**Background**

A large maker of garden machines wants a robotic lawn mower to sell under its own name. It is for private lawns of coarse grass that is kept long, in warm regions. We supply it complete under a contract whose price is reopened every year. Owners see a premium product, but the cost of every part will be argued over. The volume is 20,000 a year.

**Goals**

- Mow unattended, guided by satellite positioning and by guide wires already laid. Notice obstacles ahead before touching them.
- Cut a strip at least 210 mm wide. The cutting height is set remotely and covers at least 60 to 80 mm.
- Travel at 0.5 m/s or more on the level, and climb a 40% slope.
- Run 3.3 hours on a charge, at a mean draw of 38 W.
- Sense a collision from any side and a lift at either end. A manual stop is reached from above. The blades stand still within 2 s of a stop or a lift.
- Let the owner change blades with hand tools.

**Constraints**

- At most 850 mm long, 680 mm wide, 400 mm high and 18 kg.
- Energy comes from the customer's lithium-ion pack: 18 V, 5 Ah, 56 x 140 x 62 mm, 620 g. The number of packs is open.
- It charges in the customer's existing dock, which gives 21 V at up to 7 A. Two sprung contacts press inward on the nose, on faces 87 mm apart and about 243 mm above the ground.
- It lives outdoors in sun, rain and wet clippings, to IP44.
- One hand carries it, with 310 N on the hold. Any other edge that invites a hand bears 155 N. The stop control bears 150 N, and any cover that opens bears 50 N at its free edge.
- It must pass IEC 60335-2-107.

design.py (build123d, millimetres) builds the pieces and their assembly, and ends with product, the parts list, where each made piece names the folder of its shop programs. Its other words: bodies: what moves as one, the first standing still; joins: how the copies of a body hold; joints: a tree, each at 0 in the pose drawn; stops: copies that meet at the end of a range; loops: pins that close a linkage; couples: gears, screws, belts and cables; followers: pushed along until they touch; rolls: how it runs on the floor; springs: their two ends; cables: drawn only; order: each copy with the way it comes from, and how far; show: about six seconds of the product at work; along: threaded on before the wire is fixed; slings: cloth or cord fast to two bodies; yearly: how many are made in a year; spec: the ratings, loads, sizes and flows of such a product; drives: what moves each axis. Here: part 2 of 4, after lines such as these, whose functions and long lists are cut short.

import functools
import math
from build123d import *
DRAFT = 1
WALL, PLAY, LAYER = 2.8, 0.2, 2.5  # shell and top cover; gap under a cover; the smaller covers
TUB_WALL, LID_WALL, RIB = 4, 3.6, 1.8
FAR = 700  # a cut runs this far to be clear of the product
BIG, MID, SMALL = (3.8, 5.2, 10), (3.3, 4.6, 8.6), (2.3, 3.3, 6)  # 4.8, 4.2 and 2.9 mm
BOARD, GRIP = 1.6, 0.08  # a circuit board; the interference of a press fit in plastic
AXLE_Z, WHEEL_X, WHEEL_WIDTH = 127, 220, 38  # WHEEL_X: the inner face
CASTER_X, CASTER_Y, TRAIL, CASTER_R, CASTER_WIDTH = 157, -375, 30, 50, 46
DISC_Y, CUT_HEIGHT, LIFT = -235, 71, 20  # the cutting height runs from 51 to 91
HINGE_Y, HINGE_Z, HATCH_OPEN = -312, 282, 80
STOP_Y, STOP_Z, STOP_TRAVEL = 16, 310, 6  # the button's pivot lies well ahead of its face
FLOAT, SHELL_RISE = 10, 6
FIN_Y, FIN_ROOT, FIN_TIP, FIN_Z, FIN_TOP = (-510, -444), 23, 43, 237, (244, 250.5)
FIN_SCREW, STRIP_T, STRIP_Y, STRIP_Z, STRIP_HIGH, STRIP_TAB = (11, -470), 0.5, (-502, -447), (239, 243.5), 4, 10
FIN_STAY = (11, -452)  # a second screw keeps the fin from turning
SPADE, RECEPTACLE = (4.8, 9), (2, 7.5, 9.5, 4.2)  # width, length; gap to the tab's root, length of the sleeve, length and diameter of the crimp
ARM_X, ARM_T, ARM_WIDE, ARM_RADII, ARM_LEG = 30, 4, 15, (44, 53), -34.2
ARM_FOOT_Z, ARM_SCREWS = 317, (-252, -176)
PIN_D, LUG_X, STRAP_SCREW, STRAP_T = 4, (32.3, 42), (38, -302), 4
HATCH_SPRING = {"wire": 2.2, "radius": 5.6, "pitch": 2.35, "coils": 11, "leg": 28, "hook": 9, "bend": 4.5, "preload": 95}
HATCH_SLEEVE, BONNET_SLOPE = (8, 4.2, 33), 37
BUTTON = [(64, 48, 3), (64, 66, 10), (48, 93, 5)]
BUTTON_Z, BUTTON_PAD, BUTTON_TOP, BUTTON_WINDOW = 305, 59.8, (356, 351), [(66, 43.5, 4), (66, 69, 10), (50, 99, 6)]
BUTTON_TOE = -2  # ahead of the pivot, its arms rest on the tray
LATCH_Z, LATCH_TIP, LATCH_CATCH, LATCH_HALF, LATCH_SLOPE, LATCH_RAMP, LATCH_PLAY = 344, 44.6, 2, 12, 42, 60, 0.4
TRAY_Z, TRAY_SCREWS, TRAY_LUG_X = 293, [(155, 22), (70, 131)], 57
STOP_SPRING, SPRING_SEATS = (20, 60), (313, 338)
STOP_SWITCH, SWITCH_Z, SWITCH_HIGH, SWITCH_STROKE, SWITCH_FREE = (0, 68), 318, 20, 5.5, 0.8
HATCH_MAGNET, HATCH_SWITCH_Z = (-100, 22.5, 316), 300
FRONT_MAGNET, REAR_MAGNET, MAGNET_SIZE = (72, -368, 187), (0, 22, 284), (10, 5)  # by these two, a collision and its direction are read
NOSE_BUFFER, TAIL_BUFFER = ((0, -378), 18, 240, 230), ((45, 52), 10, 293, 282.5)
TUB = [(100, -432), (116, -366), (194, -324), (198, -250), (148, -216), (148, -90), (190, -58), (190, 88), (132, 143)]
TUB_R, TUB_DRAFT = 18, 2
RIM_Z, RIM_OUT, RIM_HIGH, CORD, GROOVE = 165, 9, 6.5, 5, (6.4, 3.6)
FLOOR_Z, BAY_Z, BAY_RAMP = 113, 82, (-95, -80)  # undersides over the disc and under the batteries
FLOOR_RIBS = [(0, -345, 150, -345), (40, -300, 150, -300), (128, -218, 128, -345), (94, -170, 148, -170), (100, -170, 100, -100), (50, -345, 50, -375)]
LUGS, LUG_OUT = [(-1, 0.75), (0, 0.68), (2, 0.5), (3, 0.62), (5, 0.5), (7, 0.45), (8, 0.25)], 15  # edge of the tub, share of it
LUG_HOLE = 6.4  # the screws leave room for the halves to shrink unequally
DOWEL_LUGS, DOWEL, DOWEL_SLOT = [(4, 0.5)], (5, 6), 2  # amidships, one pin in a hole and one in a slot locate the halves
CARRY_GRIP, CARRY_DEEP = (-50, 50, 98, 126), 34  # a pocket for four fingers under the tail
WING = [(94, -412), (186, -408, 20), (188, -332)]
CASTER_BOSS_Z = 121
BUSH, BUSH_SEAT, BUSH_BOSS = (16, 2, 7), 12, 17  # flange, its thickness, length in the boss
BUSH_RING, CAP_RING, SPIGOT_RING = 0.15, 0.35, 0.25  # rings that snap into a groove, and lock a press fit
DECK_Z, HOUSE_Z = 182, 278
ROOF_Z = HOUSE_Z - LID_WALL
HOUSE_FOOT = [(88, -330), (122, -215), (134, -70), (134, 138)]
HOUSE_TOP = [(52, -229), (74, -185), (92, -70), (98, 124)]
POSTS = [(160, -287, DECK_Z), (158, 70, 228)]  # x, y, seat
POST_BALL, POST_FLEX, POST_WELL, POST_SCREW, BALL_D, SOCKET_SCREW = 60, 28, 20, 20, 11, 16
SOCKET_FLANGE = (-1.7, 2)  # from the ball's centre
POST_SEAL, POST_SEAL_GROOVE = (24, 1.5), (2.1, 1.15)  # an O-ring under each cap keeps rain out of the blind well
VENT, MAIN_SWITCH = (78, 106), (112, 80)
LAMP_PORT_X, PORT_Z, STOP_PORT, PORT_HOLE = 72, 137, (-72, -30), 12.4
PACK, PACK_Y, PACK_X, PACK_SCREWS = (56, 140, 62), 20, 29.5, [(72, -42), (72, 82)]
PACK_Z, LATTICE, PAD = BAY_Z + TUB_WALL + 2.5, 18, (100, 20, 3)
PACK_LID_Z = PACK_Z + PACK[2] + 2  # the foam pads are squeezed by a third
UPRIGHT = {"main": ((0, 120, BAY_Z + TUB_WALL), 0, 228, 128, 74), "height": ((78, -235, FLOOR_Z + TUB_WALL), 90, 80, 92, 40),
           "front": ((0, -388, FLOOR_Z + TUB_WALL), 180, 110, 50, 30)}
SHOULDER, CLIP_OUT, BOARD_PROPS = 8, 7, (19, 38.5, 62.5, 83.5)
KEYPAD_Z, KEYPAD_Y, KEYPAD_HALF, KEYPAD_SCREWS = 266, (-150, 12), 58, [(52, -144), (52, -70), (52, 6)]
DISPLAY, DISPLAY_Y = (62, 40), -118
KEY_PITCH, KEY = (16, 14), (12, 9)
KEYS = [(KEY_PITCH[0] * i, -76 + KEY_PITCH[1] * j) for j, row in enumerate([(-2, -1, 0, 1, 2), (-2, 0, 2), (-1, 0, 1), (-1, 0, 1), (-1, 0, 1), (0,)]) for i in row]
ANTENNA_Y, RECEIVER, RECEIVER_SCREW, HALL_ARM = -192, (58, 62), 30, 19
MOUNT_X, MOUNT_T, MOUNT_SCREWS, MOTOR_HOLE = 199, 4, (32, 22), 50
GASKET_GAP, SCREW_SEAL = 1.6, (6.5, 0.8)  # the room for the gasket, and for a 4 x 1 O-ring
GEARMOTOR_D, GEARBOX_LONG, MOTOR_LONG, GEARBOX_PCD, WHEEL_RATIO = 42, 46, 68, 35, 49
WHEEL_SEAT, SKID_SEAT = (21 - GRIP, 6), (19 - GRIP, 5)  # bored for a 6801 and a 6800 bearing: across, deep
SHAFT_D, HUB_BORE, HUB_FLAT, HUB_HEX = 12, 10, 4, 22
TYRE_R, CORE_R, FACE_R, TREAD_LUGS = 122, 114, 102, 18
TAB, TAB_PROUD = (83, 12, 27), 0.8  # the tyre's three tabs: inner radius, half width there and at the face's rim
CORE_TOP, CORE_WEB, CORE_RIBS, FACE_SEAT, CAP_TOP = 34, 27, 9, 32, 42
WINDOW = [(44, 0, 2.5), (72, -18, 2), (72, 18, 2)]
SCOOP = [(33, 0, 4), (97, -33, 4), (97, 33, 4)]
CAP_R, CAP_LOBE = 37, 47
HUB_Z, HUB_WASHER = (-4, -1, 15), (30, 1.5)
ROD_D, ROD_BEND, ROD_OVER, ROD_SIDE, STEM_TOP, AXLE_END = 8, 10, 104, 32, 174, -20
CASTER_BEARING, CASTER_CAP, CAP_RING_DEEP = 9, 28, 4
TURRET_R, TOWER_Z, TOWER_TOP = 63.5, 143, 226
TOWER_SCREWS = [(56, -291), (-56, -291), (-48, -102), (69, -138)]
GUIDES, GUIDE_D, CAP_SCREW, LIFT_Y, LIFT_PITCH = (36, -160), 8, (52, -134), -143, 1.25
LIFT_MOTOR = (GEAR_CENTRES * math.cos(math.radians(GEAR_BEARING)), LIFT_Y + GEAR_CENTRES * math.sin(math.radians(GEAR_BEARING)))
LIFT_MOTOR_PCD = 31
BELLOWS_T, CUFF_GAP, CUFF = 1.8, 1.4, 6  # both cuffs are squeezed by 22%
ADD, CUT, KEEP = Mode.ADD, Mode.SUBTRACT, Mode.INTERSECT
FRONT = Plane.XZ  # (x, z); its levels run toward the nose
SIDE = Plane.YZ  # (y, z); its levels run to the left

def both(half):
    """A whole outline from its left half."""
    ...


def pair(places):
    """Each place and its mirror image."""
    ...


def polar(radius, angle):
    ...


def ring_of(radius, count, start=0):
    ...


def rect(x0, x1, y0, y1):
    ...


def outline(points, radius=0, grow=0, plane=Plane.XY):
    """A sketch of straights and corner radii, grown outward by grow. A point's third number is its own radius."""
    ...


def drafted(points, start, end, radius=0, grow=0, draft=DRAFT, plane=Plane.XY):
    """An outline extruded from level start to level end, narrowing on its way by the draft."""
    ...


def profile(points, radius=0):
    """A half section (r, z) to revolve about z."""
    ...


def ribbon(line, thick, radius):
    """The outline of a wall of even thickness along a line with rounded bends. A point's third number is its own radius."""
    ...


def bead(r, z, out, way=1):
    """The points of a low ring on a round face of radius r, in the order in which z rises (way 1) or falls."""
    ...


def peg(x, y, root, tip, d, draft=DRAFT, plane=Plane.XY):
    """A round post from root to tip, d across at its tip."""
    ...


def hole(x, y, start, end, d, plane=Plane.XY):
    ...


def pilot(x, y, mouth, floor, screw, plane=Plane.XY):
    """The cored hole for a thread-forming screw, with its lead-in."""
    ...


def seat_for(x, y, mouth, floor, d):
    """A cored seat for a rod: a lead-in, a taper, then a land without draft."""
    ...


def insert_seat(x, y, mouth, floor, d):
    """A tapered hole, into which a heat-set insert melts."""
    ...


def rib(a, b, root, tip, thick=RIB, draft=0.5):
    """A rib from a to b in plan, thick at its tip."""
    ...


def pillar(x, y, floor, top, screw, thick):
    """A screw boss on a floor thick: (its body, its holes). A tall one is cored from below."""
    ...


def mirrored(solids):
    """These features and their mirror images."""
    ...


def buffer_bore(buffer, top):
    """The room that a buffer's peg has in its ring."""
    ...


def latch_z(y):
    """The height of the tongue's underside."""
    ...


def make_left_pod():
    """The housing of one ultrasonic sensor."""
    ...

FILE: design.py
def make_right_pod():
    with BuildPart() as pod:
        add(make_left_pod())
        mirror(about=Plane.YZ, mode=Mode.REPLACE)
    return pod.part


def make_left_fin():
    """It carries one charging strip on the nose."""
    base = FIN_Z + STRIP_T
    plan = [(FIN_ROOT, FIN_Y[0]), (FIN_ROOT + 8, FIN_Y[0], 3), (FIN_TIP, STRIP_Y[0] - 1, 3), (FIN_TIP, FIN_Y[1], 1.5), (FIN_ROOT, FIN_Y[1])]
    top = lambda wall: drafted([(FIN_Y[0] - 2, base), (FIN_Y[1] + 2, base), (FIN_Y[1] + 2, FIN_TOP[1] - wall), (FIN_Y[0] - 2, FIN_TOP[0] - wall)], 0, 60, draft=0, plane=SIDE)
    with BuildPart() as fin:
        add(drafted(plan, base, 255) & top(0))
        for x, y in (FIN_SCREW, FIN_STAY):
            extrude(outline(rect(x - 4.5, FIN_ROOT + 1, y - STRIP_TAB / 2, y + STRIP_TAB / 2), 1.5, plane=Plane.XY.offset(base)), 2)
            add(hole(x, y, base, base + 2, SMALL[1]), mode=CUT)
        add(drafted(plan, base, 255, grow=-2) & top(2), mode=CUT)
        add(fin_relief(), mode=CUT)
    return fin.part


def fin_relief(side=1):
    """Room for the strip's bend."""
    base, y = FIN_Z + STRIP_T, FIN_SCREW[1]
    corner = [(side * (FIN_TIP - 0.7), base), (side * (FIN_TIP + 1), base), (side * (FIN_TIP + 1), base + 1.7)]
    return drafted(corner, -y - STRIP_TAB / 2 - 0.5, -y + STRIP_TAB / 2 + 0.5, draft=0, plane=FRONT)


def make_right_fin():
    with BuildPart() as fin:
        add(make_left_fin())
        mirror(about=Plane.YZ, mode=Mode.REPLACE)
    return fin.part


STRIP_BEND = 1


def strip_face():
    """The contact face (y, z), on its neck."""
    y, neck = FIN_SCREW[1], FIN_Z + STRIP_T + STRIP_BEND
    low = lambda v: STRIP_Z[0] + (STRIP_Z[1] - STRIP_Z[0]) * (v - STRIP_Y[0]) / (STRIP_Y[1] - STRIP_Y[0])
    a, b = y - STRIP_TAB / 2, y + STRIP_TAB / 2
    return [(a, neck), (b, neck), (b, low(b), 0.5), (STRIP_Y[1], STRIP_Z[1], 1), (STRIP_Y[1], STRIP_Z[1] + STRIP_HIGH, 1), (STRIP_Y[0], STRIP_Z[0] + STRIP_HIGH, 1), (STRIP_Y[0], STRIP_Z[0], 1), (a, low(a), 0.5)]


def strip_spade():
    """The tab for the lead (x, y), from its root and back."""
    x, root, (wide, long) = FIN_SCREW[0], FIN_SCREW[1] - STRIP_TAB / 2, SPADE
    return [(x - wide / 2, root), (x - wide / 2, root - long, 1), (x + wide / 2, root - long, 1), (x + wide / 2, root)]


def make_left_charging_strip():
    (x, y), z, out = FIN_SCREW, FIN_Z + STRIP_T / 2, FIN_TIP + 0.05 + STRIP_T / 2
    with BuildPart() as strip:
        extrude(outline(ribbon([(x - 5, z), (out, z), (out, z + STRIP_T / 2 + STRIP_BEND + 0.3)], STRIP_T, STRIP_BEND + STRIP_T / 2), plane=FRONT.offset(-y)), STRIP_TAB / 2, both=True)
        extrude(outline(strip_face(), plane=SIDE.offset(out)), STRIP_T / 2, both=True)
        extrude(outline(strip_spade(), plane=Plane.XY.offset(FIN_Z)), STRIP_T)
        add(hole(x, y, FIN_Z, FIN_Z + STRIP_T, SMALL[1]), mode=CUT)
    return strip.part


def make_right_charging_strip():
    with BuildPart() as strip:
        add(make_left_charging_strip())
        mirror(about=Plane.YZ, mode=Mode.REPLACE)
    return strip.part


def arm_line(start, end):
    """The middle of a gooseneck: out along its leg from start, then round the pin up to the angle end."""
    r, first = sum(ARM_RADII) / 2, ARM_LEG + 9
    corner = lambda middle, half, radius: (*polar(r / math.cos(math.radians(half)), middle), radius)
    return [polar(start, ARM_LEG), corner(ARM_LEG, first - ARM_LEG, 6), corner((first + end) / 2, (end - first) / 2, r), corner(end + 1, 1, 0)]


def make_left_hinge_arm():
    """A gooseneck of channel section about its pin, with a slotted foot for the hatch's screws."""
    (inner, outer), edge = ARM_RADII, ARM_T / 2 - ARM_WIDE
    foot, (first, last) = ARM_FOOT_Z - HINGE_Z, (y - HINGE_Y for y in ARM_SCREWS)
    bow = ribbon(arm_line(0, 39), outer - inner, 0)
    with BuildPart() as arm:
        add([drafted(bow, 0, ARM_T / 2, draft=0, plane=SIDE), drafted(bow, 0, edge, plane=SIDE), hole(0, 0, 0, ARM_T / 2, 10, SIDE), peg(0, 0, 0, edge, 9.6, plane=SIDE)])
        add(drafted([(33, foot + 0.3, 1), (36, foot - 8), (49, foot - 17), (first + 10, foot - 16), (last + 8, foot - 6, 2), (last + 8, foot + 0.3)], -ARM_T / 2, ARM_T / 2, draft=0, plane=SIDE))
        add(drafted(rect(35, last + 7, foot - 2.8, foot), 0, edge, grow=0.06, draft=0.5, plane=SIDE))
        add(drafted(ribbon(arm_line(6, 34), outer - inner - 5, 0), edge, -ARM_T / 2, plane=SIDE), mode=CUT)
        add([peg(0, 0, edge, -ARM_T / 2, PIN_D + 0.2, plane=SIDE), hole(0, 0, -ARM_T / 2, ARM_T / 2, PIN_D + 0.2, SIDE)], mode=CUT)
        for y in (first, last):
            x = -ARM_T / 2 - 5.5
            add(drafted([(edge - 1, y - 2.5), (x + 2.3, y - 2.3, 2.2), (x + 2.3, y + 2.3, 2.2), (edge - 1, y + 2.5)], foot - 4, foot + 1, draft=0), mode=CUT)
    return arm.part


def make_right_hinge_arm():
    with BuildPart() as arm:
        add(make_left_hinge_arm())
        mirror(about=Plane.YZ, mode=Mode.REPLACE)
    return arm.part


def make_pin_strap():
    """It shuts the hinge pin into its lug; the origin is its screw."""
    with BuildPart() as strap:
        extrude(outline(rect(-5, 5, HINGE_Y - STRAP_SCREW[1] - 4.5, 5), 2), STRAP_T)
        Hole(MID[1] / 2)
    return strap.part


def spring_path():
    """The hatch spring about its pin: the fixed leg (tip, root), and the moving one (root, corner, the end of its hook in the left arm)."""
    wire, r, pitch, _, leg, hook, _, _ = HATCH_SPRING.values()
    half = spring_turns() * pitch / 2
    on_coil = lambda x, heading: Vector(x, *polar(r, heading + 90))
    start, end = on_coil(-half, BONNET_SLOPE), on_coil(half, spring_heading())
    corner = end + Vector(0, *polar(leg, spring_heading()))
    return (start - Vector(0, *polar(leg, BONNET_SLOPE)), start), (end, corner, corner + Vector(hook, 0, 0))


def spring_heading():
    """The way of the moving leg, whose hook lies against the upper flange of the arm's channel."""
    wire, r, leg = (HATCH_SPRING[size] for size in ("wire", "radius", "leg"))
    offset = (ARM_RADII[1] - ARM_RADII[0] - 5 - wire) / 2
    return ARM_LEG + math.degrees(math.asin(offset / math.hypot(r, leg)) - math.atan2(r, leg))


def spring_turns():
    return HATCH_SPRING["coils"] + (BONNET_SLOPE - spring_heading()) / 360


def make_hatch_spring():
    """Its coils are drawn as a plain ring"""
    (wire, r), (fixed, moving) = (HATCH_SPRING["wire"], HATCH_SPRING["radius"]), spring_path()
    with BuildPart() as spring:
        with BuildSketch(SIDE):
            Circle(r + wire / 2)
            Circle(r - wire / 2, mode=CUT)
        extrude(amount=moving[0].X + wire / 2, both=True)
        for leg in (fixed, moving):
            with BuildLine() as path:
                FilletPolyline(*leg, radius=HATCH_SPRING["bend"]) if len(leg) > 2 else Line(*leg)
            with BuildSketch(Plane(leg[0], z_dir=leg[1] - leg[0])):
                Circle(wire / 2 - 0.02)
            sweep(path=path.wire())
    return spring.part


def button_holes():
    return mirrored([hole(STOP_Y, STOP_Z, BUTTON_PAD - 0.5, 120, PIN_D - GRIP, SIDE)])


def make_stop_button():
    """Two arms reach forward to its pivot. Its tongue holds the hatch, and a cross of ribs pushes the switch."""
    front, back = BUTTON[0][1], BUTTON[-1][1]
    side = [(front - 5, 280), (back + 5, 280), (back + 5, BUTTON_TOP[1]), (front - 5, BUTTON_TOP[0])]
    body = lambda wall: drafted(both(BUTTON), BUTTON_Z, 360, grow=-wall, draft=0.5) & drafted(side, -80, 80, grow=-wall, draft=0, plane=SIDE)
    inside, pusher, (sx, sy) = BUTTON_TOP[1] + 2, SWITCH_Z + SWITCH_HIGH + SWITCH_FREE, STOP_SWITCH
    arm = [(BUTTON_TOE - 1, BUTTON_Z), (front + 5, BUTTON_Z), (front + 5, STOP_Z + 24), (STOP_Y, STOP_Z + 6), (BUTTON_TOE - 1, STOP_Z + 1)]
    with BuildPart() as button:
        add(body(0))
        fillet(button.faces().sort_by(Axis.Z)[-1].edges(), 2)
        add(mirrored([drafted(rect(BUTTON_PAD, BUTTON[0][0] - 0.6, BUTTON_TOE, front + 4), BUTTON_Z, 340, draft=0.5) & drafted(arm, 0, 80, draft=0, plane=SIDE)]))
        add(body(LAYER), mode=CUT)
        add(drafted([(LATCH_TIP, LATCH_Z), (front + 1, latch_z(front + 1)), (front + 1, LATCH_Z + 3), (LATCH_TIP, LATCH_Z + 0.8)], -LATCH_HALF + 2, LATCH_HALF - 2, draft=0, plane=SIDE))
        add([rib((sx, sy - 9), (sx, sy + 7), inside - 0.6, pusher, 1.6), rib((sx - 5, sy - 1), (sx + 5, sy - 1), inside - 0.6, pusher, 1.6)])
        for x, y in pair([STOP_SPRING]):
            add(peg(x, y, inside, SPRING_SEATS[1], 10))
            add(peg(x, y, SPRING_SEATS[1], SPRING_SEATS[1] - 5, 7.2))
            add([peg(x, y, SPRING_SEATS[1] - 5, inside - 1.5, 4, 0.5)], mode=CUT)
        add(button_holes(), mode=CUT)
    return button.part


def tray_holes():
    return mirrored([hole(STOP_Y, STOP_Z, TRAY_LUG_X - 5, 200, PIN_D + 0.2, SIDE)])


def hatch_switch_place():
    """The screw of the reed switch, which lies face up under the hatch's magnet."""
    return Location((HATCH_MAGNET[0] + HALL_ARM, HATCH_MAGNET[1], HATCH_SWITCH_Z), (0, 180, 0))


def make_stop_tray():
    """Under the raised top: it carries the stop button with its switch, the hatch's switch and the rear collision magnet."""
    (ear_x, ear_y), (tail_x, tail_y) = TRAY_SCREWS
    toe, back, base, edge = BUTTON_TOE - 3, BUTTON[-1][1], TRAY_Z - 3, tail_x + 8
    plan = both([(50, ear_y - 10), (53, toe), (70, toe), (73, ear_y - 10), (ear_x + 8, ear_y - 10), (ear_x + 8, ear_y + 10), (edge, ear_y + 18), (edge, tail_y + 7), (tail_x - 8, tail_y + 7), (tail_x - 14, back + 14)])
    turn = math.radians(STOP_TRAVEL)
    rear_stop = STOP_Z - (back - STOP_Y) * math.sin(turn) - (STOP_Z - BUTTON_Z) * math.cos(turn)
    with BuildPart() as tray:
        add(drafted(plan, base, TRAY_Z, 4))
        add([*(rib((-128, y), (128, y), TRAY_Z - 1, TRAY_Z + 9) for y in (ear_y - 7, ear_y + 8)), rib((-tail_x, back + 9), (tail_x, back + 9), TRAY_Z - 1, TRAY_Z + 12)])
        for side in (1, -1):
            add(rib((side * tail_x, ear_y - 7), (side * tail_x, tail_y - 11), TRAY_Z - 1, TRAY_Z + 8.5))
            add(rib((side * TRAY_LUG_X, STOP_Y - 4.5), (side * TRAY_LUG_X, STOP_Y + 4.5), TRAY_Z - 1, STOP_Z + 5, 3.4))
            add(rib((side * TRAY_LUG_X, BUTTON_TOE + 1.5), (side * (TRAY_LUG_X + 9), BUTTON_TOE + 1.5), TRAY_Z - 1, BUTTON_Z, 2.4))
            add(rib((side * (TRAY_LUG_X + 9), BUTTON_TOE), (side * (TRAY_LUG_X + 9), ear_y - 7), TRAY_Z - 1, TRAY_Z + 8.5))
            add(rib((side * 30, back - 5), (side * 30, back + 9), TRAY_Z - 1, rear_stop, 3))
            x, y = side * STOP_SPRING[0], STOP_SPRING[1]
            add(peg(x, y, TRAY_Z - 1, SPRING_SEATS[0], 10))
            add(peg(x, y, SPRING_SEATS[0], SPRING_SEATS[0] + 5, 7.2))
            add([peg(x, y, TRAY_Z - 4, SPRING_SEATS[0] - 2, 5.5), peg(x, y, SPRING_SEATS[0] - 3, SPRING_SEATS[0] + 3, 3.2)], mode=CUT)
        # a hollow pedestal for the stop switch, and a boss for the hatch switch
        add(peg(*STOP_SWITCH, TRAY_Z - 1, SWITCH_Z + LAYER, 23))
        add([peg(*STOP_SWITCH, base - 1, SWITCH_Z, 18), hole(*STOP_SWITCH, SWITCH_Z, SWITCH_Z + LAYER, SWITCH_BARREL[0] + 0.3)], mode=CUT)
        x, y, z = hatch_switch_place().position
        add(peg(x, y, TRAY_Z - 1, z, SMALL[2]))
        add(pilot(x, y, z, base + 1.6, SMALL), mode=CUT)
        x, y, z = REAR_MAGNET
        add(peg(x, y, TRAY_Z - 1, z - 1.5, MAGNET_SIZE[0] + 4))
        add(seat_for(x, y, TRAY_Z, z, MAGNET_SIZE[0] + 0.1), mode=CUT)
        place, d, _, rim = TAIL_BUFFER
        add(mirrored([peg(*place, TRAY_Z - 1, rim, d + 2 * FLOAT + 5)]))
        add(mirrored([buffer_bore(TAIL_BUFFER, TRAY_Z)]), mode=CUT)
        add([hole(*p, base, TRAY_Z, MID[1]) for p in pair(TRAY_SCREWS)], mode=CUT)
        add(tray_holes(), mode=CUT)
    return tray.part


# ---------------------------------------------------------------- chassis
def lug_places(lugs=LUGS):
    """The 14 screws that close the chassis, or its two dowels: (place, the way out from the wall there)."""
    corners, out = both(TUB), []
    for edge, share in lugs:
        a, b = Vector(corners[edge]), Vector(corners[edge + 1])
        way = Vector((b - a).Y, -(b - a).X).normalized()
        place = a + (b - a) * share + way * LUG_OUT
        out += [((side * place.X, place.Y), (side * way.X, way.Y)) for side in (1, -1)]
    return out


def clip_places(name):
    """Where the two clips of an upright board sit; each one's x points to the board."""
    foot, turn, long, _, shoulder = UPRIGHT[name]
    return [Location(foot, turn) * Location((side * (long / 2 + CLIP_OUT), 0, shoulder), 90 + 90 * side) for side in (1, -1)]


def wall_x(z):
    """The outside of the tub's wall at the axle."""
    return TUB[6][0] - (RIM_Z - z) * math.tan(math.radians(TUB_DRAFT))


def mount_screws():
    return [(a * MOUNT_SCREWS[0], AXLE_Z + b * MOUNT_SCREWS[1]) for a in (1, -1) for b in (1, -1)]


def tub(wall):
    """The lower chassis as a solid, less wall all round."""
    under = [(-FAR, FLOOR_Z), (BAY_RAMP[0], FLOOR_Z, 6), (BAY_RAMP[1], BAY_Z, 6), (FAR, BAY_Z), (FAR, 0), (-FAR, 0)]
    return drafted(both(TUB), RIM_Z, BAY_Z - 1, TUB_R, -wall, TUB_DRAFT).cut(drafted(under, -FAR, FAR, grow=wall, draft=0, plane=SIDE))


def bush_seats(x, y, low, high):
    """A seat for a bush at each end of a boss."""
    r, deep = BUSH_SEAT / 2, BUSH[2] + 0.5
    section = [(0, low), (r + 0.4, low), (r, low + 0.5), *bead(r, low + 2, BUSH_RING), (r, low + deep), (r - 1, low + deep),
               (r - 0.7, high - deep), (r, high - deep), *bead(r, high - 2, BUSH_RING), (r, high - 0.5), (r + 0.4, high), (0, high)]
    return Solid.revolve(profile(section), 360, Axis.Z).translate((x, y, 0))


def motor_bore():
    return peg(0, AXLE_Z, MOUNT_X, wall_x(BAY_Z) - TUB_WALL - 1, MOTOR_HOLE, 0.5, SIDE)


def front_y(z):
    """The outside of the tub's front wall."""
    return TUB[0][1] + (RIM_Z - z) * math.tan(math.radians(TUB_DRAFT))


def port_holes():
    return [hole(x, PORT_Z, -front_y(PORT_Z) - TUB_WALL - 1, FAR, PORT_HOLE, FRONT) for x in (0, LAMP_PORT_X, -LAMP_PORT_X)]


def dowel_seat(x, y, long):
    """A hole through its lug, drawn out by long across the chassis, with a lead-in."""
    r = DOWEL[0] / 2 + 0.1
    plan = rect(x - r - long / 2, x + r + long / 2, y - r, y + r)
    return drafted(plan, RIM_Z - 2, RIM_Z - 13, r - 0.05, draft=-0.5).fuse(drafted(plan, RIM_Z - 2, RIM_Z, r - 0.05, draft=-14))


def board_foot(side, long):
    """A pocket for one lower corner of an upright board."""
    end, half = long / 2 + 0.2, BOARD / 2 + 0.1
    plan = [(end - 7, half), (end, half), (end, -half), (end - 7, -half), (end - 7, -half - 2), (end + 2, -half - 2), (end + 2, half + 2), (end - 7, half + 2)]
    return drafted([(side * x, y) for x, y in plan], -1, 7, draft=0.5)

def make_lower_chassis():
    floor, bay, plan = FLOOR_Z + TUB_WALL, BAY_Z + TUB_WALL, both(TUB)
    pillars = [pillar(*p, floor, TOWER_Z, MID, TUB_WALL) for p in TOWER_SCREWS] + [pillar(*p, bay, PACK_LID_Z, MID, TUB_WALL) for p in pair(PACK_SCREWS)]
    pillars += [pillar(at.position.X, at.position.Y, UPRIGHT[name][0][2], at.position.Z, MID, TUB_WALL) for name in UPRIGHT for at in clip_places(name)]
    wing = [*WING, (TUB[2][0] - 12, TUB[2][1] + 2), (TUB[1][0] - 16, TUB[1][1] + 4)]
    boss = (CASTER_X, CASTER_Y)
    with BuildPart() as chassis:
        add(tub(0))
        # the rim, with the lugs for the upper half
        rim = RIM_Z - RIM_HIGH
        add(drafted(plan, RIM_Z, rim, TUB_R, RIM_OUT))
        loft([outline(plan, TUB_R, RIM_OUT - 0.5, Plane.XY.offset(rim)), outline(plan, TUB_R, -1, Plane.XY.offset(rim - 1))], ruled=True)
        add([peg(*p, RIM_Z, RIM_Z - 19, BIG[2]).fuse(rib(p, (p[0] - way[0] * (LUG_OUT + 2), p[1] - way[1] * (LUG_OUT + 2)), RIM_Z, RIM_Z - 16, 3)) for p, way in lug_places()])
        add([peg(*p, RIM_Z, RIM_Z - 12, BIG[2] + 1).fuse(rib(p, (p[0] - way[0] * (LUG_OUT + 2), p[1]), RIM_Z, RIM_Z - 11, 3)) for p, way in lug_places(DOWEL_LUGS)])
        # the wings: a ribbed boss for each caster, outside the seal
        frame = drafted(wing, RIM_Z, CASTER_BOSS_Z + 10).cut(drafted(wing, RIM_Z, CASTER_BOSS_Z + 10, grow=-3.8, draft=-DRAFT))
        spokes = [rib(boss, end, RIM_Z, CASTER_BOSS_Z + 11) for end in ((158, -407), (179, -401), (185, -372), (172, -334), (139, -351), (111, -378))]
        add(mirrored([frame.fuse(peg(*boss, RIM_Z, CASTER_BOSS_Z, BUSH_BOSS), *spokes)]))
        # a ring and four bosses for each motor mount
        add(mirrored([peg(0, AXLE_Z, wall_x(BAY_Z), MOUNT_X - GASKET_GAP, MOTOR_HOLE + 7, plane=SIDE), *(peg(*p, wall_x(BAY_Z), MOUNT_X, MID[2], plane=SIDE) for p in mount_screws())]))
        add(tub(TUB_WALL), mode=CUT)
        add(drafted(plan, RIM_Z, RIM_Z - GROOVE[1], TUB_R, GROOVE[0]).cut(drafted(plan, RIM_Z - GROOVE[1], RIM_Z, TUB_R)), mode=CUT)
        # inside: the turret for the bellows, ribs, feet for the boards, bosses
        add(peg(0, DISC_Y, floor - 1, TOWER_Z - BELLOWS_T, 2 * (TURRET_R + TUB_WALL)))
        inside = [rib((x, y), (x2, y2), floor - 1, floor + 13, 2.2) for x, y, x2, y2 in FLOOR_RIBS]
        inside += [rib((wall_x(AXLE_Z) - 24, y), (wall_x(BAY_Z) - 1, y), bay - 1, RIM_Z - 12) for y in (-30, 30)]
        add([r & tub(1) for r in mirrored(inside)])
        add([*(Location(foot, turn) * board_foot(side, long) for foot, turn, long, _, _ in UPRIGHT.values() for side in (1, -1)), *(body for body, _ in pillars)])
        add([*(h for _, holes in pillars for h in holes), peg(0, DISC_Y, FLOOR_Z - 1, TOWER_Z - BELLOWS_T - 1, 2 * TURRET_R), peg(0, DISC_Y, TOWER_Z, TOWER_Z - BELLOWS_T - 1, 2 * TURRET_R + 0.6, 30)], mode=CUT)
        # the carrying grip, with ribs to the rear wall
        grip, top = rect(*CARRY_GRIP), BAY_Z + CARRY_DEEP
        add(drafted(grip, BAY_Z + 1, top + TUB_WALL, 6, TUB_WALL))
        add([rib((x, CARRY_GRIP[3] + 2), (x, TUB[-1][1]), bay - 1, top - 2, 2.2) & tub(1) for x in (-36, 0, 36)])
        add(drafted(grip, BAY_Z, top, 6), mode=CUT)
        add(drafted(grip, BAY_Z, BAY_Z + 1.5, 6, 1.3, 45), mode=CUT)
        add([*port_holes(), hole(*VENT, BAY_Z, bay, 12)], mode=CUT)
        add(drafted(rect(MAIN_SWITCH[0] - 9.55, MAIN_SWITCH[0] + 9.55, MAIN_SWITCH[1] - 6.4, MAIN_SWITCH[1] + 6.4), BAY_Z, bay, draft=0), mode=CUT)
        add([pilot(*p, RIM_Z, RIM_Z - 20, BIG) for p, _ in lug_places()], mode=CUT)
        add([dowel_seat(*p, long) for (p, _), long in zip(lug_places(DOWEL_LUGS), (0, DOWEL_SLOT))], mode=CUT)
        add(mirrored([bush_seats(*boss, CASTER_BOSS_Z, RIM_Z)]), mode=CUT)
        add(mirrored([motor_bore(), *(pilot(*p, MOUNT_X, wall_x(p[1]) - 0.6, MID, SIDE) for p in mount_screws())]), mode=CUT)
    return chassis.part


def post_screws(post):
    return [(post[0], post[1] + s * POST_SCREW) for s in (1, -1)]


def hall_places():
    """The sensors that read, through the wall, the plungers of all four posts: each one's screw."""
    return [Location((side * (x - HALL_ARM), y, z - POST_WELL - 3), 90 - 90 * side) for x, y, z in POSTS for side in (1, -1)]


def collision_places():
    """Those that read the shell's two magnets, each along and across."""
    return [Location((FRONT_MAGNET[0] + HALL_ARM, FRONT_MAGNET[1], DECK_Z - LID_WALL - 8), 180), Location((REAR_MAGNET[0] - HALL_ARM, REAR_MAGNET[1], KEYPAD_Z))]


def receiver_screws():
    return [(RECEIVER[0], RECEIVER[1] + s * RECEIVER_SCREW) for s in (1, -1)]


def lid(wall):
    """The upper chassis as a solid, less wall all round."""
    x, y, seat = POSTS[1]
    lofted = Solid.make_loft([outline(both(points), 20, -wall * 1.15, Plane.XY.offset(z)).outer_wire() for points, z in ((HOUSE_FOOT, DECK_Z - 4), (HOUSE_TOP, HOUSE_Z - wall))], ruled=True)
    pedestal = drafted(rect(x - 55, x + 16, y - 31, y + 31), DECK_Z - 5, seat - wall, 14, 1.7 - wall, 2)
    return drafted(both(TUB), RIM_Z, DECK_Z - wall, TUB_R, -wall, 5).fuse(lofted, *mirrored([pedestal]))


def make_upper_chassis():
    wall, roof = LID_WALL, ROOF_Z
    with BuildPart() as chassis:
        add(lid(0))
        add(drafted(both(TUB), RIM_Z, RIM_Z + 3, TUB_R, RIM_OUT))
        for p, way in lug_places(LUGS + DOWEL_LUGS):
            add(rib(p, (p[0] - way[0] * 8, p[1] - way[1] * 8), RIM_Z, RIM_Z + 3, 12).fuse(peg(*p, RIM_Z, RIM_Z + 3, 12.4)))
        d, long = DOWEL
        add([peg(*p, RIM_Z, RIM_Z - long + 2, d - 0.1, 0.5).fuse(peg(*p, RIM_Z - long + 2, RIM_Z - long, d - 1.6, 20)) for p, _ in lug_places(DOWEL_LUGS)])
        add(lid(wall), mode=CUT)
        # a well, a groove for its seal and two blind bosses for each post; bosses for boards and sensors
        middle, (wide, deep) = sum(POST_SEAL) / 2, POST_SEAL_GROOVE
        groove = peg(0, 0, 0, -deep, 2 * middle + wide).cut(peg(0, 0, -deep, 0, 2 * middle - wide))
        for post in pair(POSTS):
            x, y, seat = post
            add([peg(x, y, seat - 1, seat - POST_WELL - 2.5, 25), *(peg(*p, seat - 1, seat - 14, MID[2]) for p in post_screws(post))])
            add([peg(x, y, seat, seat - POST_WELL, 20), Pos(*post) * groove, *(pilot(*p, seat, seat - 11.5, MID) for p in post_screws(post))], mode=CUT)
        # hollow pegs for the buffers; the tall one has gussets
        (x, y), d, top, _ = NOSE_BUFFER
        gusset = rib((5, 0), (36, 0), DECK_Z - 1, top, 2) & drafted([(0, DECK_Z - 1), (36, DECK_Z - 1), (0, top - 6)], -5, 5, draft=0, plane=FRONT)
        add([peg(x, y, DECK_Z - 1, top, d), *(Location((x, y, 0), a) * gusset for a in range(45, 360, 90))])
        add(peg(x, y, DECK_Z - wall - 1, top - 3, d - 6), mode=CUT)
        place, d, top, _ = TAIL_BUFFER
        add(mirrored([peg(*place, HOUSE_Z - 1, top, d)]))
        add(mirrored([peg(*place, roof - 1, top - 2.5, d - 5)]), mode=CUT)
        hanging = [(*p, roof, KEYPAD_Z) for p in (*pair(KEYPAD_SCREWS), *receiver_screws())]
        ceilings = [*(seat - wall for _, _, seat in pair(POSTS)), DECK_Z - wall, roof]
        hanging += [(at.position.X, at.position.Y, ceiling, at.position.Z) for at, ceiling in zip(hall_places() + collision_places(), ceilings)]
        add([peg(x, y, root + 1, tip, SMALL[2]) for x, y, root, tip in hanging])
        add([pilot(x, y, tip, root + 0.8, SMALL) for x, y, root, tip in hanging], mode=CUT)
        # ribs behind the main board take the push of its plugs
        (_, y, z), _, _, high, _ = UPRIGHT["main"]
        inside = lid(1)
        add(mirrored([rib((x, y + BOARD / 2 + 0.4), (x, TUB[-1][1]), HOUSE_Z, z + high - 20) & inside for x in BOARD_PROPS]))
        # openings: screws, keys, display, antenna, the socket of the stop circuit
        add([hole(*p, RIM_Z, RIM_Z + 3, LUG_HOLE) for p, _ in lug_places()], mode=CUT)
        add([drafted(rect(x - KEY[0] / 2, x + KEY[0] / 2, y - KEY[1] / 2, y + KEY[1] / 2), roof, HOUSE_Z, 2, 0.3, 0) for x, y in KEYS], mode=CUT)
        add([drafted(display_plan(), roof, HOUSE_Z, 2, draft=0), drafted(display_plan(), HOUSE_Z - 1, HOUSE_Z, 2, 4.2, 0)], mode=CUT)
        add([hole(0, ANTENNA_Y, roof, HOUSE_Z, 12.3), hole(*STOP_PORT, roof, HOUSE_Z, PORT_HOLE)], mode=CUT)
    return chassis.part


def display_plan():
    return rect(-DISPLAY[0] / 2, DISPLAY[0] / 2, DISPLAY_Y - DISPLAY[1] / 2, DISPLAY_Y + DISPLAY[1] / 2)


def make_sealing_cord():
    with BuildPart() as cord:
        path = outline(both(TUB), TUB_R, GROOVE[0] / 2, Plane.XY.offset(RIM_Z - GROOVE[1] + CORD / 2)).outer_wire()
        with BuildSketch(Plane(path @ 0, z_dir=path % 0)):
            Circle(CORD / 2)
        sweep(path=path)
    return cord.part


PANE = (DISPLAY[0] + 8, DISPLAY[1] + 8, 1, 6)  # length, width, thickness, corner radius


def make_display_window():
    long, wide, thick, radius = PANE
    with BuildPart() as pane:
        with BuildSketch():
            RectangleRounded(long, wide, radius)
        extrude(amount=thick)
    return pane.part


def make_key_mat():
    """Its keys stand through the roof, to which it is glued all round; its frame stands on the board."""
    roof = ROOF_Z
    plan = rect(-44, 44, KEYS[0][1] - 11, KEYS[-1][1] + 11)
    with BuildPart() as mat:
        add(drafted(plan, roof, KEYPAD_Z, 4))
        add(drafted(plan, KEYPAD_Z, roof - 1.2, 4, -3), mode=CUT)
        add([drafted(rect(x - KEY[0] / 2, x + KEY[0] / 2, y - KEY[1] / 2, y + KEY[1] / 2), roof - 0.5, HOUSE_Z + 1.5, 2) for x, y in KEYS])
        add([peg(x, y, roof - 0.5, KEYPAD_Z + 5.2, 4) for x, y in KEYS])
    return mat.part


def make_keypad_board():
    with BuildPart() as board:
        extrude(outline(rect(-KEYPAD_HALF, KEYPAD_HALF, *KEYPAD_Y), 3), BOARD)
        with Locations(*pair(KEYPAD_SCREWS)):
            Hole(3.2 / 2)
    return board.part


def upright_plan(name):
    _, _, long, high, shoulder = UPRIGHT[name]
    bridge = CARRY_GRIP[1] + TUB_WALL + 2  # the main board bridges the carrying grip
    notch = [(bridge, CARRY_DEEP + 2, 3), (bridge, 0)] if name == "main" else []
    return both([*notch, (long / 2, 0), (long / 2, shoulder), (long / 2 - SHOULDER, shoulder, 1), (long / 2 - SHOULDER, high)])


def upright_board(name):
    with BuildPart() as board:
        extrude(outline(upright_plan(name)), BOARD)
    return board.part


def upright_place(name):
    """Its parts face the board's own -y before the turn."""
    foot, turn = UPRIGHT[name][:2]
    return Location(foot, turn) * Location((0, BOARD / 2, 0), (90, 0, 0))


def make_main_board():
    return upright_board("main")


def make_height_board():
    return upright_board("height")


def make_front_board():
    return upright_board("front")


def make_board_clip():
    """It lies on a board's shoulder and straddles it."""
    with BuildPart() as clip:
        extrude(outline(rect(-5, CLIP_OUT + 5, -4.5, 4.5), 1.5), 2.5)
        add([rib((CLIP_OUT - 0.5, y), (CLIP_OUT + 4, y), 1, -3, RIB) for y in (BOARD / 2 + 1.05, -BOARD / 2 - 1.05)])
        Hole(MID[1] / 2)
    return clip.part


def pack_plan():
    return rect(-PACK_X - PACK[0] / 2, PACK_X + PACK[0] / 2, PACK_Y - PACK[1] / 2, PACK_Y + PACK[1] / 2)


def make_battery_tray():
    """Its four forks take the bosses of the chassis between them."""
    base = PACK_Z - 2.5
    with BuildPart() as tray:
        add(drafted(pack_plan(), base, PACK_Z + 22, 0.7, 2.9, 0.6))
        for x, y in pair(PACK_SCREWS):
            extrude(outline(rect(*sorted((x * 0.8, x + math.copysign(4, x))), y - 10, y + 10), plane=Plane.XY.offset(base)), 2.5)
            add(hole(x, y, base, PACK_Z, 12.4), mode=CUT)
        add(drafted(pack_plan(), PACK_Z, PACK_Z + 23, 0.7, 0.3, -0.6), mode=CUT)
        add(rib((0, PACK_Y - PACK[1] / 2 - 1), (0, PACK_Y + PACK[1] / 2 + 1), PACK_Z - 1, PACK_Z + 20, 2))
    return tray.part


def make_battery_lid():
    """An H over both packs, stiffened by a lattice of ribs."""
    (x, front), (_, back) = PACK_SCREWS
    z = PACK_LID_Z
    plan = both([(x + 8, front - 9), (x + 8, front + 9), (x - 12, front + 12), (x - 14, front + 34), (18, front + 36), (18, back - 36), (x - 14, back - 34), (x - 12, back - 12), (x + 8, back - 9), (x + 8, back + 9)])
    with BuildPart() as holder:
        add(drafted(plan, z, z + 2.5, 2))
        frame = [(x - 14, front - 8), (x - 15, front + 33), (17, front + 35), (17, back - 35), (x - 15, back - 33), (x - 14, back + 8)]
        with BuildSketch(Plane.XY.offset(z + 2.5)):
            add(outline(both(frame), 3))
            with Locations(Location((0, PACK_Y), 45)), GridLocations(LATTICE, LATTICE, 10, 10):
                Rectangle(LATTICE - RIB, LATTICE - RIB, mode=CUT)
            add(outline(both(frame), 3) - outline(both(frame), 3, -RIB))
        extrude(amount=3)
        add([rib((side * (PACK_X + PACK[0] / 2 + 1.4), y - 7), (side * (PACK_X + PACK[0] / 2 + 1.4), y + 7), z + 1, z - 12, 2) for side in (1, -1) for y in (front, back)])
        add([hole(*p, z, z + 2.5, MID[1]) for p in pair(PACK_SCREWS)], mode=CUT)
    return holder.part


# ---------------------------------------------------------------- shell posts; z = 0 is the post's seat
def turned(points, radius=0):
    with BuildPart() as piece:
        revolve(profile(points, radius), Axis.Z)
    return piece.part


BENDING_SPRING, SPIGOT = (15, 2.5, 30), 7.5  # outside, wire, length; each end sits on a spigot so long
BENDING_Z = POST_FLEX - BENDING_SPRING[2] / 2


def spigot(shoulder, way):
    """From its shoulder to its tip. Two rings lie in the furrows between the spring's coils."""
    outside, wire, _ = BENDING_SPRING
    r = outside / 2 - wire + 0.03
    return [(r + 0.3, shoulder), (r, shoulder + way * 0.8), *(p for k in (1, 2) for p in bead(r, shoulder + way * k * wire, SPIGOT_RING - 0.03, way)), (r, shoulder + way * (SPIGOT - 0.8)), (r - 0.6, shoulder + way * SPIGOT)]


def make_bending_spring():
    """Its coils touch, and are drawn as rings"""
    outside, wire, long = BENDING_SPRING
    flank = lambda r, out: [p for k in range(round(long / wire)) for p in ((r, (k + 0.3) * wire), (r, (k + 0.7) * wire), (r - out, (k + 1) * wire))]
    return turned([(outside / 2 - 0.7, 0), *flank(outside / 2, 0.7), *reversed(flank(outside / 2 - wire, -0.7)), (outside / 2 - wire + 0.7, 0)])


def make_post_plunger():
    """It rises against its spring when the shell is lifted, until its step meets the cap; its magnet then leaves the sensor."""
    z, tip, r = -POST_WELL, BENDING_Z + SPIGOT, (6 - GRIP) / 2
    return turned([(0, z), (9.6, z), (9.6, z + 2.5), (7.1, z + 2.5), (6.95, -SHELL_RISE), (6.05, -SHELL_RISE), (5.87, BENDING_Z), *spigot(BENDING_Z, 1),
                   (3.4, tip), (3.05, z + 6), *bead(r, z + 4.6, -BUSH_RING, -1), (r, z + 1.3), (r - 0.2, z + 1), (0, z + 1)])


def make_post_cap():
    with BuildPart() as cap:
        with BuildSketch():
            SlotCenterToCenter(2 * POST_SCREW, 11, rotation=90)
            Circle(14.5)
        extrude(amount=3)
        revolve(profile([(6.2, 0), (13, 0), (13, 3), (12.9, 8.5), (12.4, 9), (10.6, 9), (10.5, 3), (8.7, 3), (8.6, 10), (6.3, 10)]), Axis.Z)
        with Locations((0, POST_SCREW), (0, -POST_SCREW)):
            Hole(MID[1] / 2)
        add(peg(0, 0, 10, 0, 12.3, 0.5), mode=CUT)
    return cap.part


def make_post_head():
    r, neck, z = BALL_D / 2, 3.2, BENDING_Z + BENDING_SPRING[2]
    with BuildPart() as head:
        with BuildSketch(Plane.XZ):
            with BuildLine():
                throat = (neck, POST_BALL - math.sqrt(r * r - neck * neck))
                Polyline((0, POST_BALL + r), (0, POST_BALL + 2.5), (1.5, POST_BALL + 2.5), (1.7, 50), (2.8, z + 1), (2.9, z - SPIGOT + 0.1), *reversed(spigot(z, -1)),
                         (8, z + 0.1), (8, z + 4), (4.2, z + 6), (neck, 52), throat)
                ThreePointArc(throat, (r, POST_BALL), (0, POST_BALL + r))
            make_face()
        revolve(axis=Axis.Z)
    return head.part


def boot_line():
    """Both cuffs are 5% smaller than their seats."""
    return [(13.05, 3), (13.05, 11), (15.5, 14), (11.5, 18), (15, 22), (11, 26), (14, 30), (10, 34), (12.5, 38.5), (8.35, 42.5), (8.35, 47)]


def make_post_boot():
    return turned(ribbon(boot_line(), 1.5, 1.2))


def make_post_socket():
    """It snaps over a ball head, and lets go at about 100 N; the origin is the ball's centre."""
    r = BALL_D / 2 + 0.1
    with BuildPart() as socket:
        with BuildSketch(Plane.XY.offset(SOCKET_FLANGE[0])):
            SlotCenterToCenter(2 * SOCKET_SCREW, 12, rotation=90)
        extrude(amount=SOCKET_FLANGE[1] - SOCKET_FLANGE[0])
        revolve(profile([(0, -5.5), (r + 2.3, -5.5), (r + 2.5, SOCKET_FLANGE[0]), (r + 2.2, r + 2.4, 7), (0, r + 2.4)]), Axis.Z)
        Sphere(r, mode=CUT)
        revolve(profile([(0, -5.5), (6.6, -5.5), (5, -3.2), (5, -2), (0, -2)]), Axis.Z, mode=CUT)
        with Locations((0, SOCKET_SCREW), (0, -SOCKET_SCREW)):
            Hole(MID[1] / 2)
    return socket.part


def tube(outside, bore, start, end):
    return turned(rect(bore / 2, outside / 2, start, end))


PRELOAD_SPRING, BUTTON_SPRING = (17, 1, POST_WELL - 2.5), (9.6, 0.8, SPRING_SEATS[1] - SPRING_SEATS[0])  # outside, wire, fitted length


def coil(outside, wire, long):
    return tube(outside, outside - 2 * wire, 0, long)


def make_preload_spring():
    return coil(*PRELOAD_SPRING)


def make_button_spring():
    return coil(*BUTTON_SPRING)


# ---------------------------------------------------------------- wheel drives; z runs outward along the axle
def mount_plan():
    return rect(-MOUNT_SCREWS[1] - 7, MOUNT_SCREWS[1] + 7, -MOUNT_SCREWS[0] - 7, MOUNT_SCREWS[0] + 7)


def mount_holes():
    return [(a * MOUNT_SCREWS[1], b * MOUNT_SCREWS[0]) for a in (1, -1) for b in (1, -1)]


def make_motor_mount():
    """z = 0 bears on the chassis and takes the gearbox. Seats for a 6801 bearing and a 12 x 20 x 5 lip seal."""
    seat, deep = WHEEL_SEAT[0] / 2, WHEEL_SEAT[1]
    with BuildPart() as mount:
        add(drafted(mount_plan(), 0, MOUNT_T, 7))
        add(peg(0, 0, MOUNT_T - 1, 14, 26))
        revolve(profile([(GEARMOTOR_D / 2 + 0.15, 1), (GEARMOTOR_D / 2 + 0.15, -3), (GEARMOTOR_D / 2 + 0.7, -3.6), (MOTOR_HOLE / 2 - 0.7, -3.6), (MOTOR_HOLE / 2 - 0.1, -3), (MOTOR_HOLE / 2 - 0.1, 1)]), Axis.Z)
        add([rib((0, s * 12), (0, s * (MOUNT_SCREWS[0] + 4)), MOUNT_T - 1, MOUNT_T + 4, 2.4) for s in (1, -1)])
        revolve(profile([(0, 0), (11, 0), (seat, 0.5), (seat, deep), (9.2, deep), (9.2, 8.5), (10, 8.5), (10, 13.5), (10.5, 14), (0, 14)]), Axis.Z, mode=CUT)
        add([hole(*p, 0, MOUNT_T, MID[1]) for p in mount_holes()], mode=CUT)
        add([hole(*p, 0, end, d) for p in ring_of(GEARBOX_PCD / 2, 4, 45) for d, end in ((4.4, MOUNT_T), SCREW_SEAL)], mode=CUT)
    return mount.part


GASKET = (MOTOR_HOLE + 9, MOTOR_HOLE, 2)


def make_motor_gasket():
    return tube(*GASKET[:2], 0, GASKET[2])


def make_wheel_gearbox():
    r = GEARMOTOR_D / 2
    with BuildPart() as box:
        revolve(profile([(6.1, 0), (9.2, 0), (9.2, 1), (10.4, 1), (10.4, 0), (r - 0.5, 0), (r, -0.5), (r, -GEARBOX_LONG), (15, -GEARBOX_LONG), (15, -12), (6.1, -12)]), Axis.Z)
        add([hole(*p, 0, -9, 4) for p in ring_of(GEARBOX_PCD / 2, 4, 45)], mode=CUT)
    return box.part


def make_wheel_motor():
    r, front, back = GEARMOTOR_D / 2, -GEARBOX_LONG, -GEARBOX_LONG - MOTOR_LONG
    return turned([(2.55, front), (r, front), (r, back + 1), (r - 1, back), (0, back), (0, back + 3), (2.55, back + 3), (2.55, back + 10), (11.5, back + 10), (11.5, front - 8), (2.55, front - 8)])


def make_wheel_rotor():
    front, back = -GEARBOX_LONG, -GEARBOX_LONG - MOTOR_LONG
    return turned([(0, front + 13.8), (3.5, front + 13.8), (3.5, front + 0.2), (2.5, front + 0.2), (2.5, front - 8.2), (11, front - 8.2), (11, back + 10.2), (2.5, back + 10.2), (2.5, back + 3.2), (0, back + 3.2)])


SHAFT_STEP = WHEEL_X - MOUNT_X + HUB_Z[0]
SHAFT_THREAD = (WHEEL_X - MOUNT_X + HUB_Z[2] - 0.5, WHEEL_X - MOUNT_X + CAP_TOP - 3)


def make_wheel_shaft():
    """The planet carrier with the output shaft: 12 in the bearing, 10 with a flat in the hub, then M8."""
    start, end = SHAFT_THREAD
    with BuildPart() as shaft:
        revolve(profile([(0, -32), (14.8, -32), (14.8, -12.1), (SHAFT_D / 2, -12.1), (SHAFT_D / 2, SHAFT_STEP - 0.3), (SHAFT_D / 2 - 0.3, SHAFT_STEP), (HUB_BORE / 2 - 0.02, SHAFT_STEP),
                         (HUB_BORE / 2 - 0.02, start - 0.5), (4, start), (4, end - 0.7), (3.3, end), (0, end)]), Axis.Z)
        add(drafted(rect(HUB_FLAT - 0.01, 6, -6, 6), SHAFT_STEP, start, draft=0), mode=CUT)
    return shaft.part


def hub_bore():
    with BuildSketch() as bore:
        Circle(HUB_BORE / 2)
        with Locations((HUB_FLAT + 0.02 + 2, 0)):
            Rectangle(4, HUB_BORE, mode=CUT)
    return bore.face()


HUB_FLANGE = 32


def hub_hexagon(z):
    return outline(ring_of(HUB_HEX / math.sqrt(3), 6), 1.5, plane=Plane.XY.offset(z))


def make_wheel_hub():
    low, step, top = HUB_Z
    with BuildPart() as hub:
        add(hole(0, 0, low, step, HUB_FLANGE))
        extrude(hub_hexagon(step), top - step)
        extrude(hub_bore(), top, both=True, mode=CUT)
    return hub.part


def notched(radius, grow=0):
    """The outline of the wheel's face: a circle with the three notches for the tyre's tabs."""
    inner, narrow, wide = TAB
    spread = (wide - narrow) / (FACE_R - inner)
    with BuildSketch() as face:
        Circle(radius + grow)
        with PolarLocations(0, 3):
            add(outline([(inner, -narrow, 2), (inner + 45, -narrow - 45 * spread), (inner + 45, narrow + 45 * spread), (inner, narrow, 2)], grow=-grow), mode=CUT)
    return face.face()


def notched_solid(start, end, grow, end_grow):
    return Solid.make_loft([(Plane.XY.offset(z) * notched(FACE_R, g)).outer_wire() for z, g in ((start, grow), (end, end_grow))], ruled=True)


def core_outside():
    """The wheel core as a solid: crowned, so that the tyre is locked on it."""
    return Solid.revolve(profile([(0, 0), (CORE_R - 0.4, 0), (CORE_R, WHEEL_WIDTH / 2), (CORE_R - 0.3, CORE_TOP), (0, CORE_TOP)]), 360, Axis.Z)


def make_wheel_core():
    """The hub's hexagon drives it; the washer under the hub nut holds it on."""
    wall, socket, recess = 2.6, ring_of((HUB_HEX + 0.2) / math.sqrt(3), 6), HUB_WASHER[0] + 1
    with BuildPart() as core:
        add(core_outside())
        add(peg(0, 0, -1, CORE_TOP - wall, 2 * (CORE_R - 3.7)).cut(notched_solid(CORE_WEB - wall, CORE_TOP, wall + 0.1, wall + 0.4)), mode=CUT)
        add([rib(polar(13, a), polar(CORE_R - 2, a), CORE_TOP - 1, CORE_RIBS, 1.6) for a in range(30, 360, 60)])
        add(notched_solid(CORE_WEB, CORE_TOP + 1, 0.2, 0.4), mode=CUT)
        add([drafted(socket, HUB_Z[2] - 1, HUB_Z[1], 1.2, 3, 0.5), *(peg(0, 0, CORE_WEB - 1, end, recess + 2 * wall) for end in (HUB_Z[2] - 3, FACE_SEAT - LAYER))])
        add([drafted(socket, HUB_Z[1], FACE_SEAT, 1.2, draft=-0.5), peg(0, 0, CORE_TOP, HUB_Z[2], recess)], mode=CUT)
    return core.part


def make_tyre():
    mid, lug = WHEEL_WIDTH / 2, [(TYRE_R - 2, -3.6), (AXLE_Z, -2.2, 0.6), (AXLE_Z, 2.2, 0.6), (TYRE_R - 2, 3.6)]
    inner, narrow, wide = TAB
    tab = both([(narrow, inner), (narrow + (wide - narrow) * (TYRE_R - inner) / (FACE_R - inner), TYRE_R)])
    tab = [(r, across) for across, r in tab]
    with BuildPart() as tyre:
        revolve(profile([(CORE_R - 0.4, 0), (TYRE_R - 0.6, 0, 2.4), (TYRE_R, mid), (TYRE_R - 0.6, WHEEL_WIDTH, 2.4), (TAB[0] - 5, WHEEL_WIDTH), (TAB[0] - 5, CORE_TOP), (CORE_R - 0.3, CORE_TOP), (CORE_R, mid)]), Axis.Z)
        with PolarLocations(0, 3):
            add(drafted(tab, WHEEL_WIDTH - 1, WHEEL_WIDTH + TAB_PROUD) & hole(0, 0, 0, WHEEL_WIDTH + 2, 2 * TYRE_R - 7))
        add(notched_solid(CORE_TOP - 1, WHEEL_WIDTH + 1, 0.35, 0.5), mode=CUT)
        for end, start in ((WHEEL_WIDTH - 2.5, 0), (2.5, 180 / TREAD_LUGS)):
            with PolarLocations(0, TREAD_LUGS, start):
                add(drafted(lug, mid, end))
    return tyre.part


def make_wheel_face():
    """Six scooped windows; the cap clamps it, and the tyre's tabs clock it."""
    wall, low = LAYER, CORE_WEB + 0.2

    def dish(less):
        crown = Solid.revolve(profile([(0, low), (FACE_R + 5, low), (FACE_R + 5, WHEEL_WIDTH - less), (78, WHEEL_WIDTH + 0.5 - less, 80), (CAP_LOBE + 0.5, FACE_SEAT - less), (0, FACE_SEAT - less)]), 360, Axis.Z)
        return crown & notched_solid(low, WHEEL_WIDTH + 2, -less, -less - 0.3)

    def scoops(grow):
        scoop = Solid.make_loft([outline(points, grow=grow, plane=Plane.XY.offset(z - grow * 0.6)).outer_wire() for points, z in ((WINDOW, low - 0.5), (WINDOW, low + 1.2), (SCOOP, WHEEL_WIDTH + 1))], ruled=True)
        return [scoop.rotate(Axis.Z, a) for a in range(30, 360, 60)]

    with BuildPart() as face:
        add(dish(0))
        add(dish(wall).cut(*scoops(1.7)), mode=CUT)
        add(scoops(0), mode=CUT)
        add(hole(0, 0, low, FACE_SEAT + 1, 16), mode=CUT)
    return face.part


def make_hub_cap():
    """The three-lobed nut that holds the wheel's face; its thread is a brass insert."""
    lobe = [(20, -15), (CAP_LOBE, -7, 3), (CAP_LOBE, 7, 3), (20, 15)]

    def dome(wall):
        body = Solid.revolve(profile([(0, FACE_SEAT), (CAP_R - wall, FACE_SEAT), (CAP_R - 1 - wall, FACE_SEAT + 5 - wall / 2), (27 - wall / 2, CAP_TOP - wall, 2), (0, CAP_TOP - wall)]), 360, Axis.Z)
        return body.fuse(*(drafted(lobe, FACE_SEAT, CAP_TOP - 1.5 - wall, grow=-wall, draft=3).rotate(Axis.Z, a) for a in range(60, 360, 120)))

    with BuildPart() as cap:
        add(dome(0))
        add(dome(2.2), mode=CUT)
        add(peg(0, 0, CAP_TOP - 1, FACE_SEAT - 5, 15))
        add([rib(polar(7, a), polar(25, a), CAP_TOP - 1, FACE_SEAT) for a in range(0, 360, 60)])
        add([insert_seat(0, 0, FACE_SEAT - 5, FACE_SEAT + 7, 9), peg(0, 0, FACE_SEAT + 7, CAP_TOP - 2.2, 8.4, 10)], mode=CUT)
    return cap.part


def make_wheel_back():
    """It shuts the ribs of the core against grass."""
    r = CORE_R - 3.2
    return turned([(18, 0), (r - 0.1, 0), (r, 0.5), (r - 0.15, CORE_RIBS), (r - 2, CORE_RIBS), (r - 2.2, 2), (18, 2)])


# ---------------------------------------------------------------- casters; the origin lies on the floor under the stem
ROD_PATH = [(0, 0, STEM_TOP), (0, 0, ROD_OVER), (ROD_SIDE, 0, ROD_OVER), (ROD_SIDE, TRAIL, CASTER_R), (AXLE_END, TRAIL, CASTER_R)]
COLLAR = (12, 4)  # outside, length


def make_caster_rod():
    with BuildPart() as rod:
        with BuildLine() as path:
            FilletPolyline(*ROD_PATH, radius=ROD_BEND)
        with BuildSketch(Plane.XY.offset(STEM_TOP)):
            Circle(ROD_D / 2)
        sweep(path=path.wire())
        ends = [e for e in rod.edges().filter_by(GeomType.CIRCLE) if abs(e.radius - ROD_D / 2) < 0.01 and min((e.arc_center - Vector(p)).length for p in (ROD_PATH[0], ROD_PATH[-1])) < 0.01]
        chamfer(ends, 0.5)
    return rod.part


COLLAR_BORE = 7.92  # an undersize reamer: a press fit on the rod


def make_caster_collar():
    return turned([(COLLAR_BORE / 2 + 0.3, 0), (COLLAR[0] / 2, 0), (COLLAR[0] / 2, COLLAR[1] - 0.3), (COLLAR[0] / 2 - 0.3, COLLAR[1]), (COLLAR_BORE / 2 + 0.3, COLLAR[1]), (COLLAR_BORE / 2, COLLAR[1] - 0.3), (COLLAR_BORE / 2, 0.3)])


def make_flanged_bush():
    (flange, thick, long), r = BUSH, (BUSH_SEAT + GRIP) / 2
    return turned([(ROD_D / 2 + 0.5, -thick), (flange / 2, -thick), (flange / 2, 0), (r + 0.2, 0), (r, 0.4), *bead(r, 2, BUSH_RING), (r, long - 0.6), (BUSH_SEAT / 2 - 0.4, long), (ROD_D / 2 + 0.12, long), (ROD_D / 2 + 0.12, 0.4 - thick)])


def make_caster_half():
    """Two are welded together at z = 0; each holds a 608 bearing."""
    r, half, wall, seat = CASTER_R, CASTER_WIDTH / 2, 2.8, CASTER_BEARING
    with BuildPart() as shell:
        revolve(profile([(r, 0), (r - 0.7, half, 9), (CASTER_CAP / 2 + 0.4, half), (CASTER_CAP / 2, half - 0.4), *bead(CASTER_CAP / 2, half - CAP_RING_DEEP, CAP_RING, -1), (CASTER_CAP / 2, seat + 7.5), (11.4, seat + 7.5), (11 - GRIP / 2, seat + 7), (11 - GRIP / 2, seat), (9.6, seat), (9.5, 0), (12.6, 0), (12.7, seat - 3), (13.7, seat - 1),
                         (13.8, seat + 4), (CASTER_CAP / 2 + 2.5, seat + 6), (CASTER_CAP / 2 + 2.6, half - wall), (r - wall - 0.6, half - wall, 6.2), (r - wall, 0)]), Axis.Z)
        web = [(12, 0), (r - 1.5, 0), (r - 2, half - 1.5, 7.5), (CASTER_CAP / 2 + 1, half - 1.5), (CASTER_CAP / 2 + 1, seat + 6), (12, seat + 4)]
        web = rib((10, 0), (r, 0), half, 0, 1.5) & drafted(web, -5, 5, draft=0, plane=FRONT)
        add([web.rotate(Axis.Z, a) for a in range(30, 360, 60)])
        add([peg(0, 32, half - 2, 0, 3.2, 0.5), peg(0, -32, half - 2, 0, 6.5)])
        add(peg(0, 32, 0, -3, 3))
        add(peg(0, -32, 0, half - 4, 2.7, 0.8), mode=CUT)
    return shell.part


def make_caster_cap():
    r = CASTER_CAP / 2
    return turned([(0, 0), (r, 0), *bead(r, -CAP_RING_DEEP, CAP_RING, -1), (r, -5.5), (r - 0.4, -6), (r - 1.6, -6), (r - 1.7, -1.8), (0, -1.8)])


def retainer(shaft, outside):
    """A push-on retainer."""
    r, rim = shaft / 2, outside / 2
    return turned([(r, 0), (rim - 1.5, 0), (rim, 0.6), (rim, 1), (rim - 1.5, 0.4), (r + 0.6, 0.4), (r, 1.2)])


# ---------------------------------------------------------------- height unit, in the product's frame
def guide_places():
    return pair([GUIDES])


def lift_motor_screws():
    return [(LIFT_MOTOR[0] + x, LIFT_MOTOR[1] + y) for x, y in ring_of(LIFT_MOTOR_PCD / 2, 3, 90)]
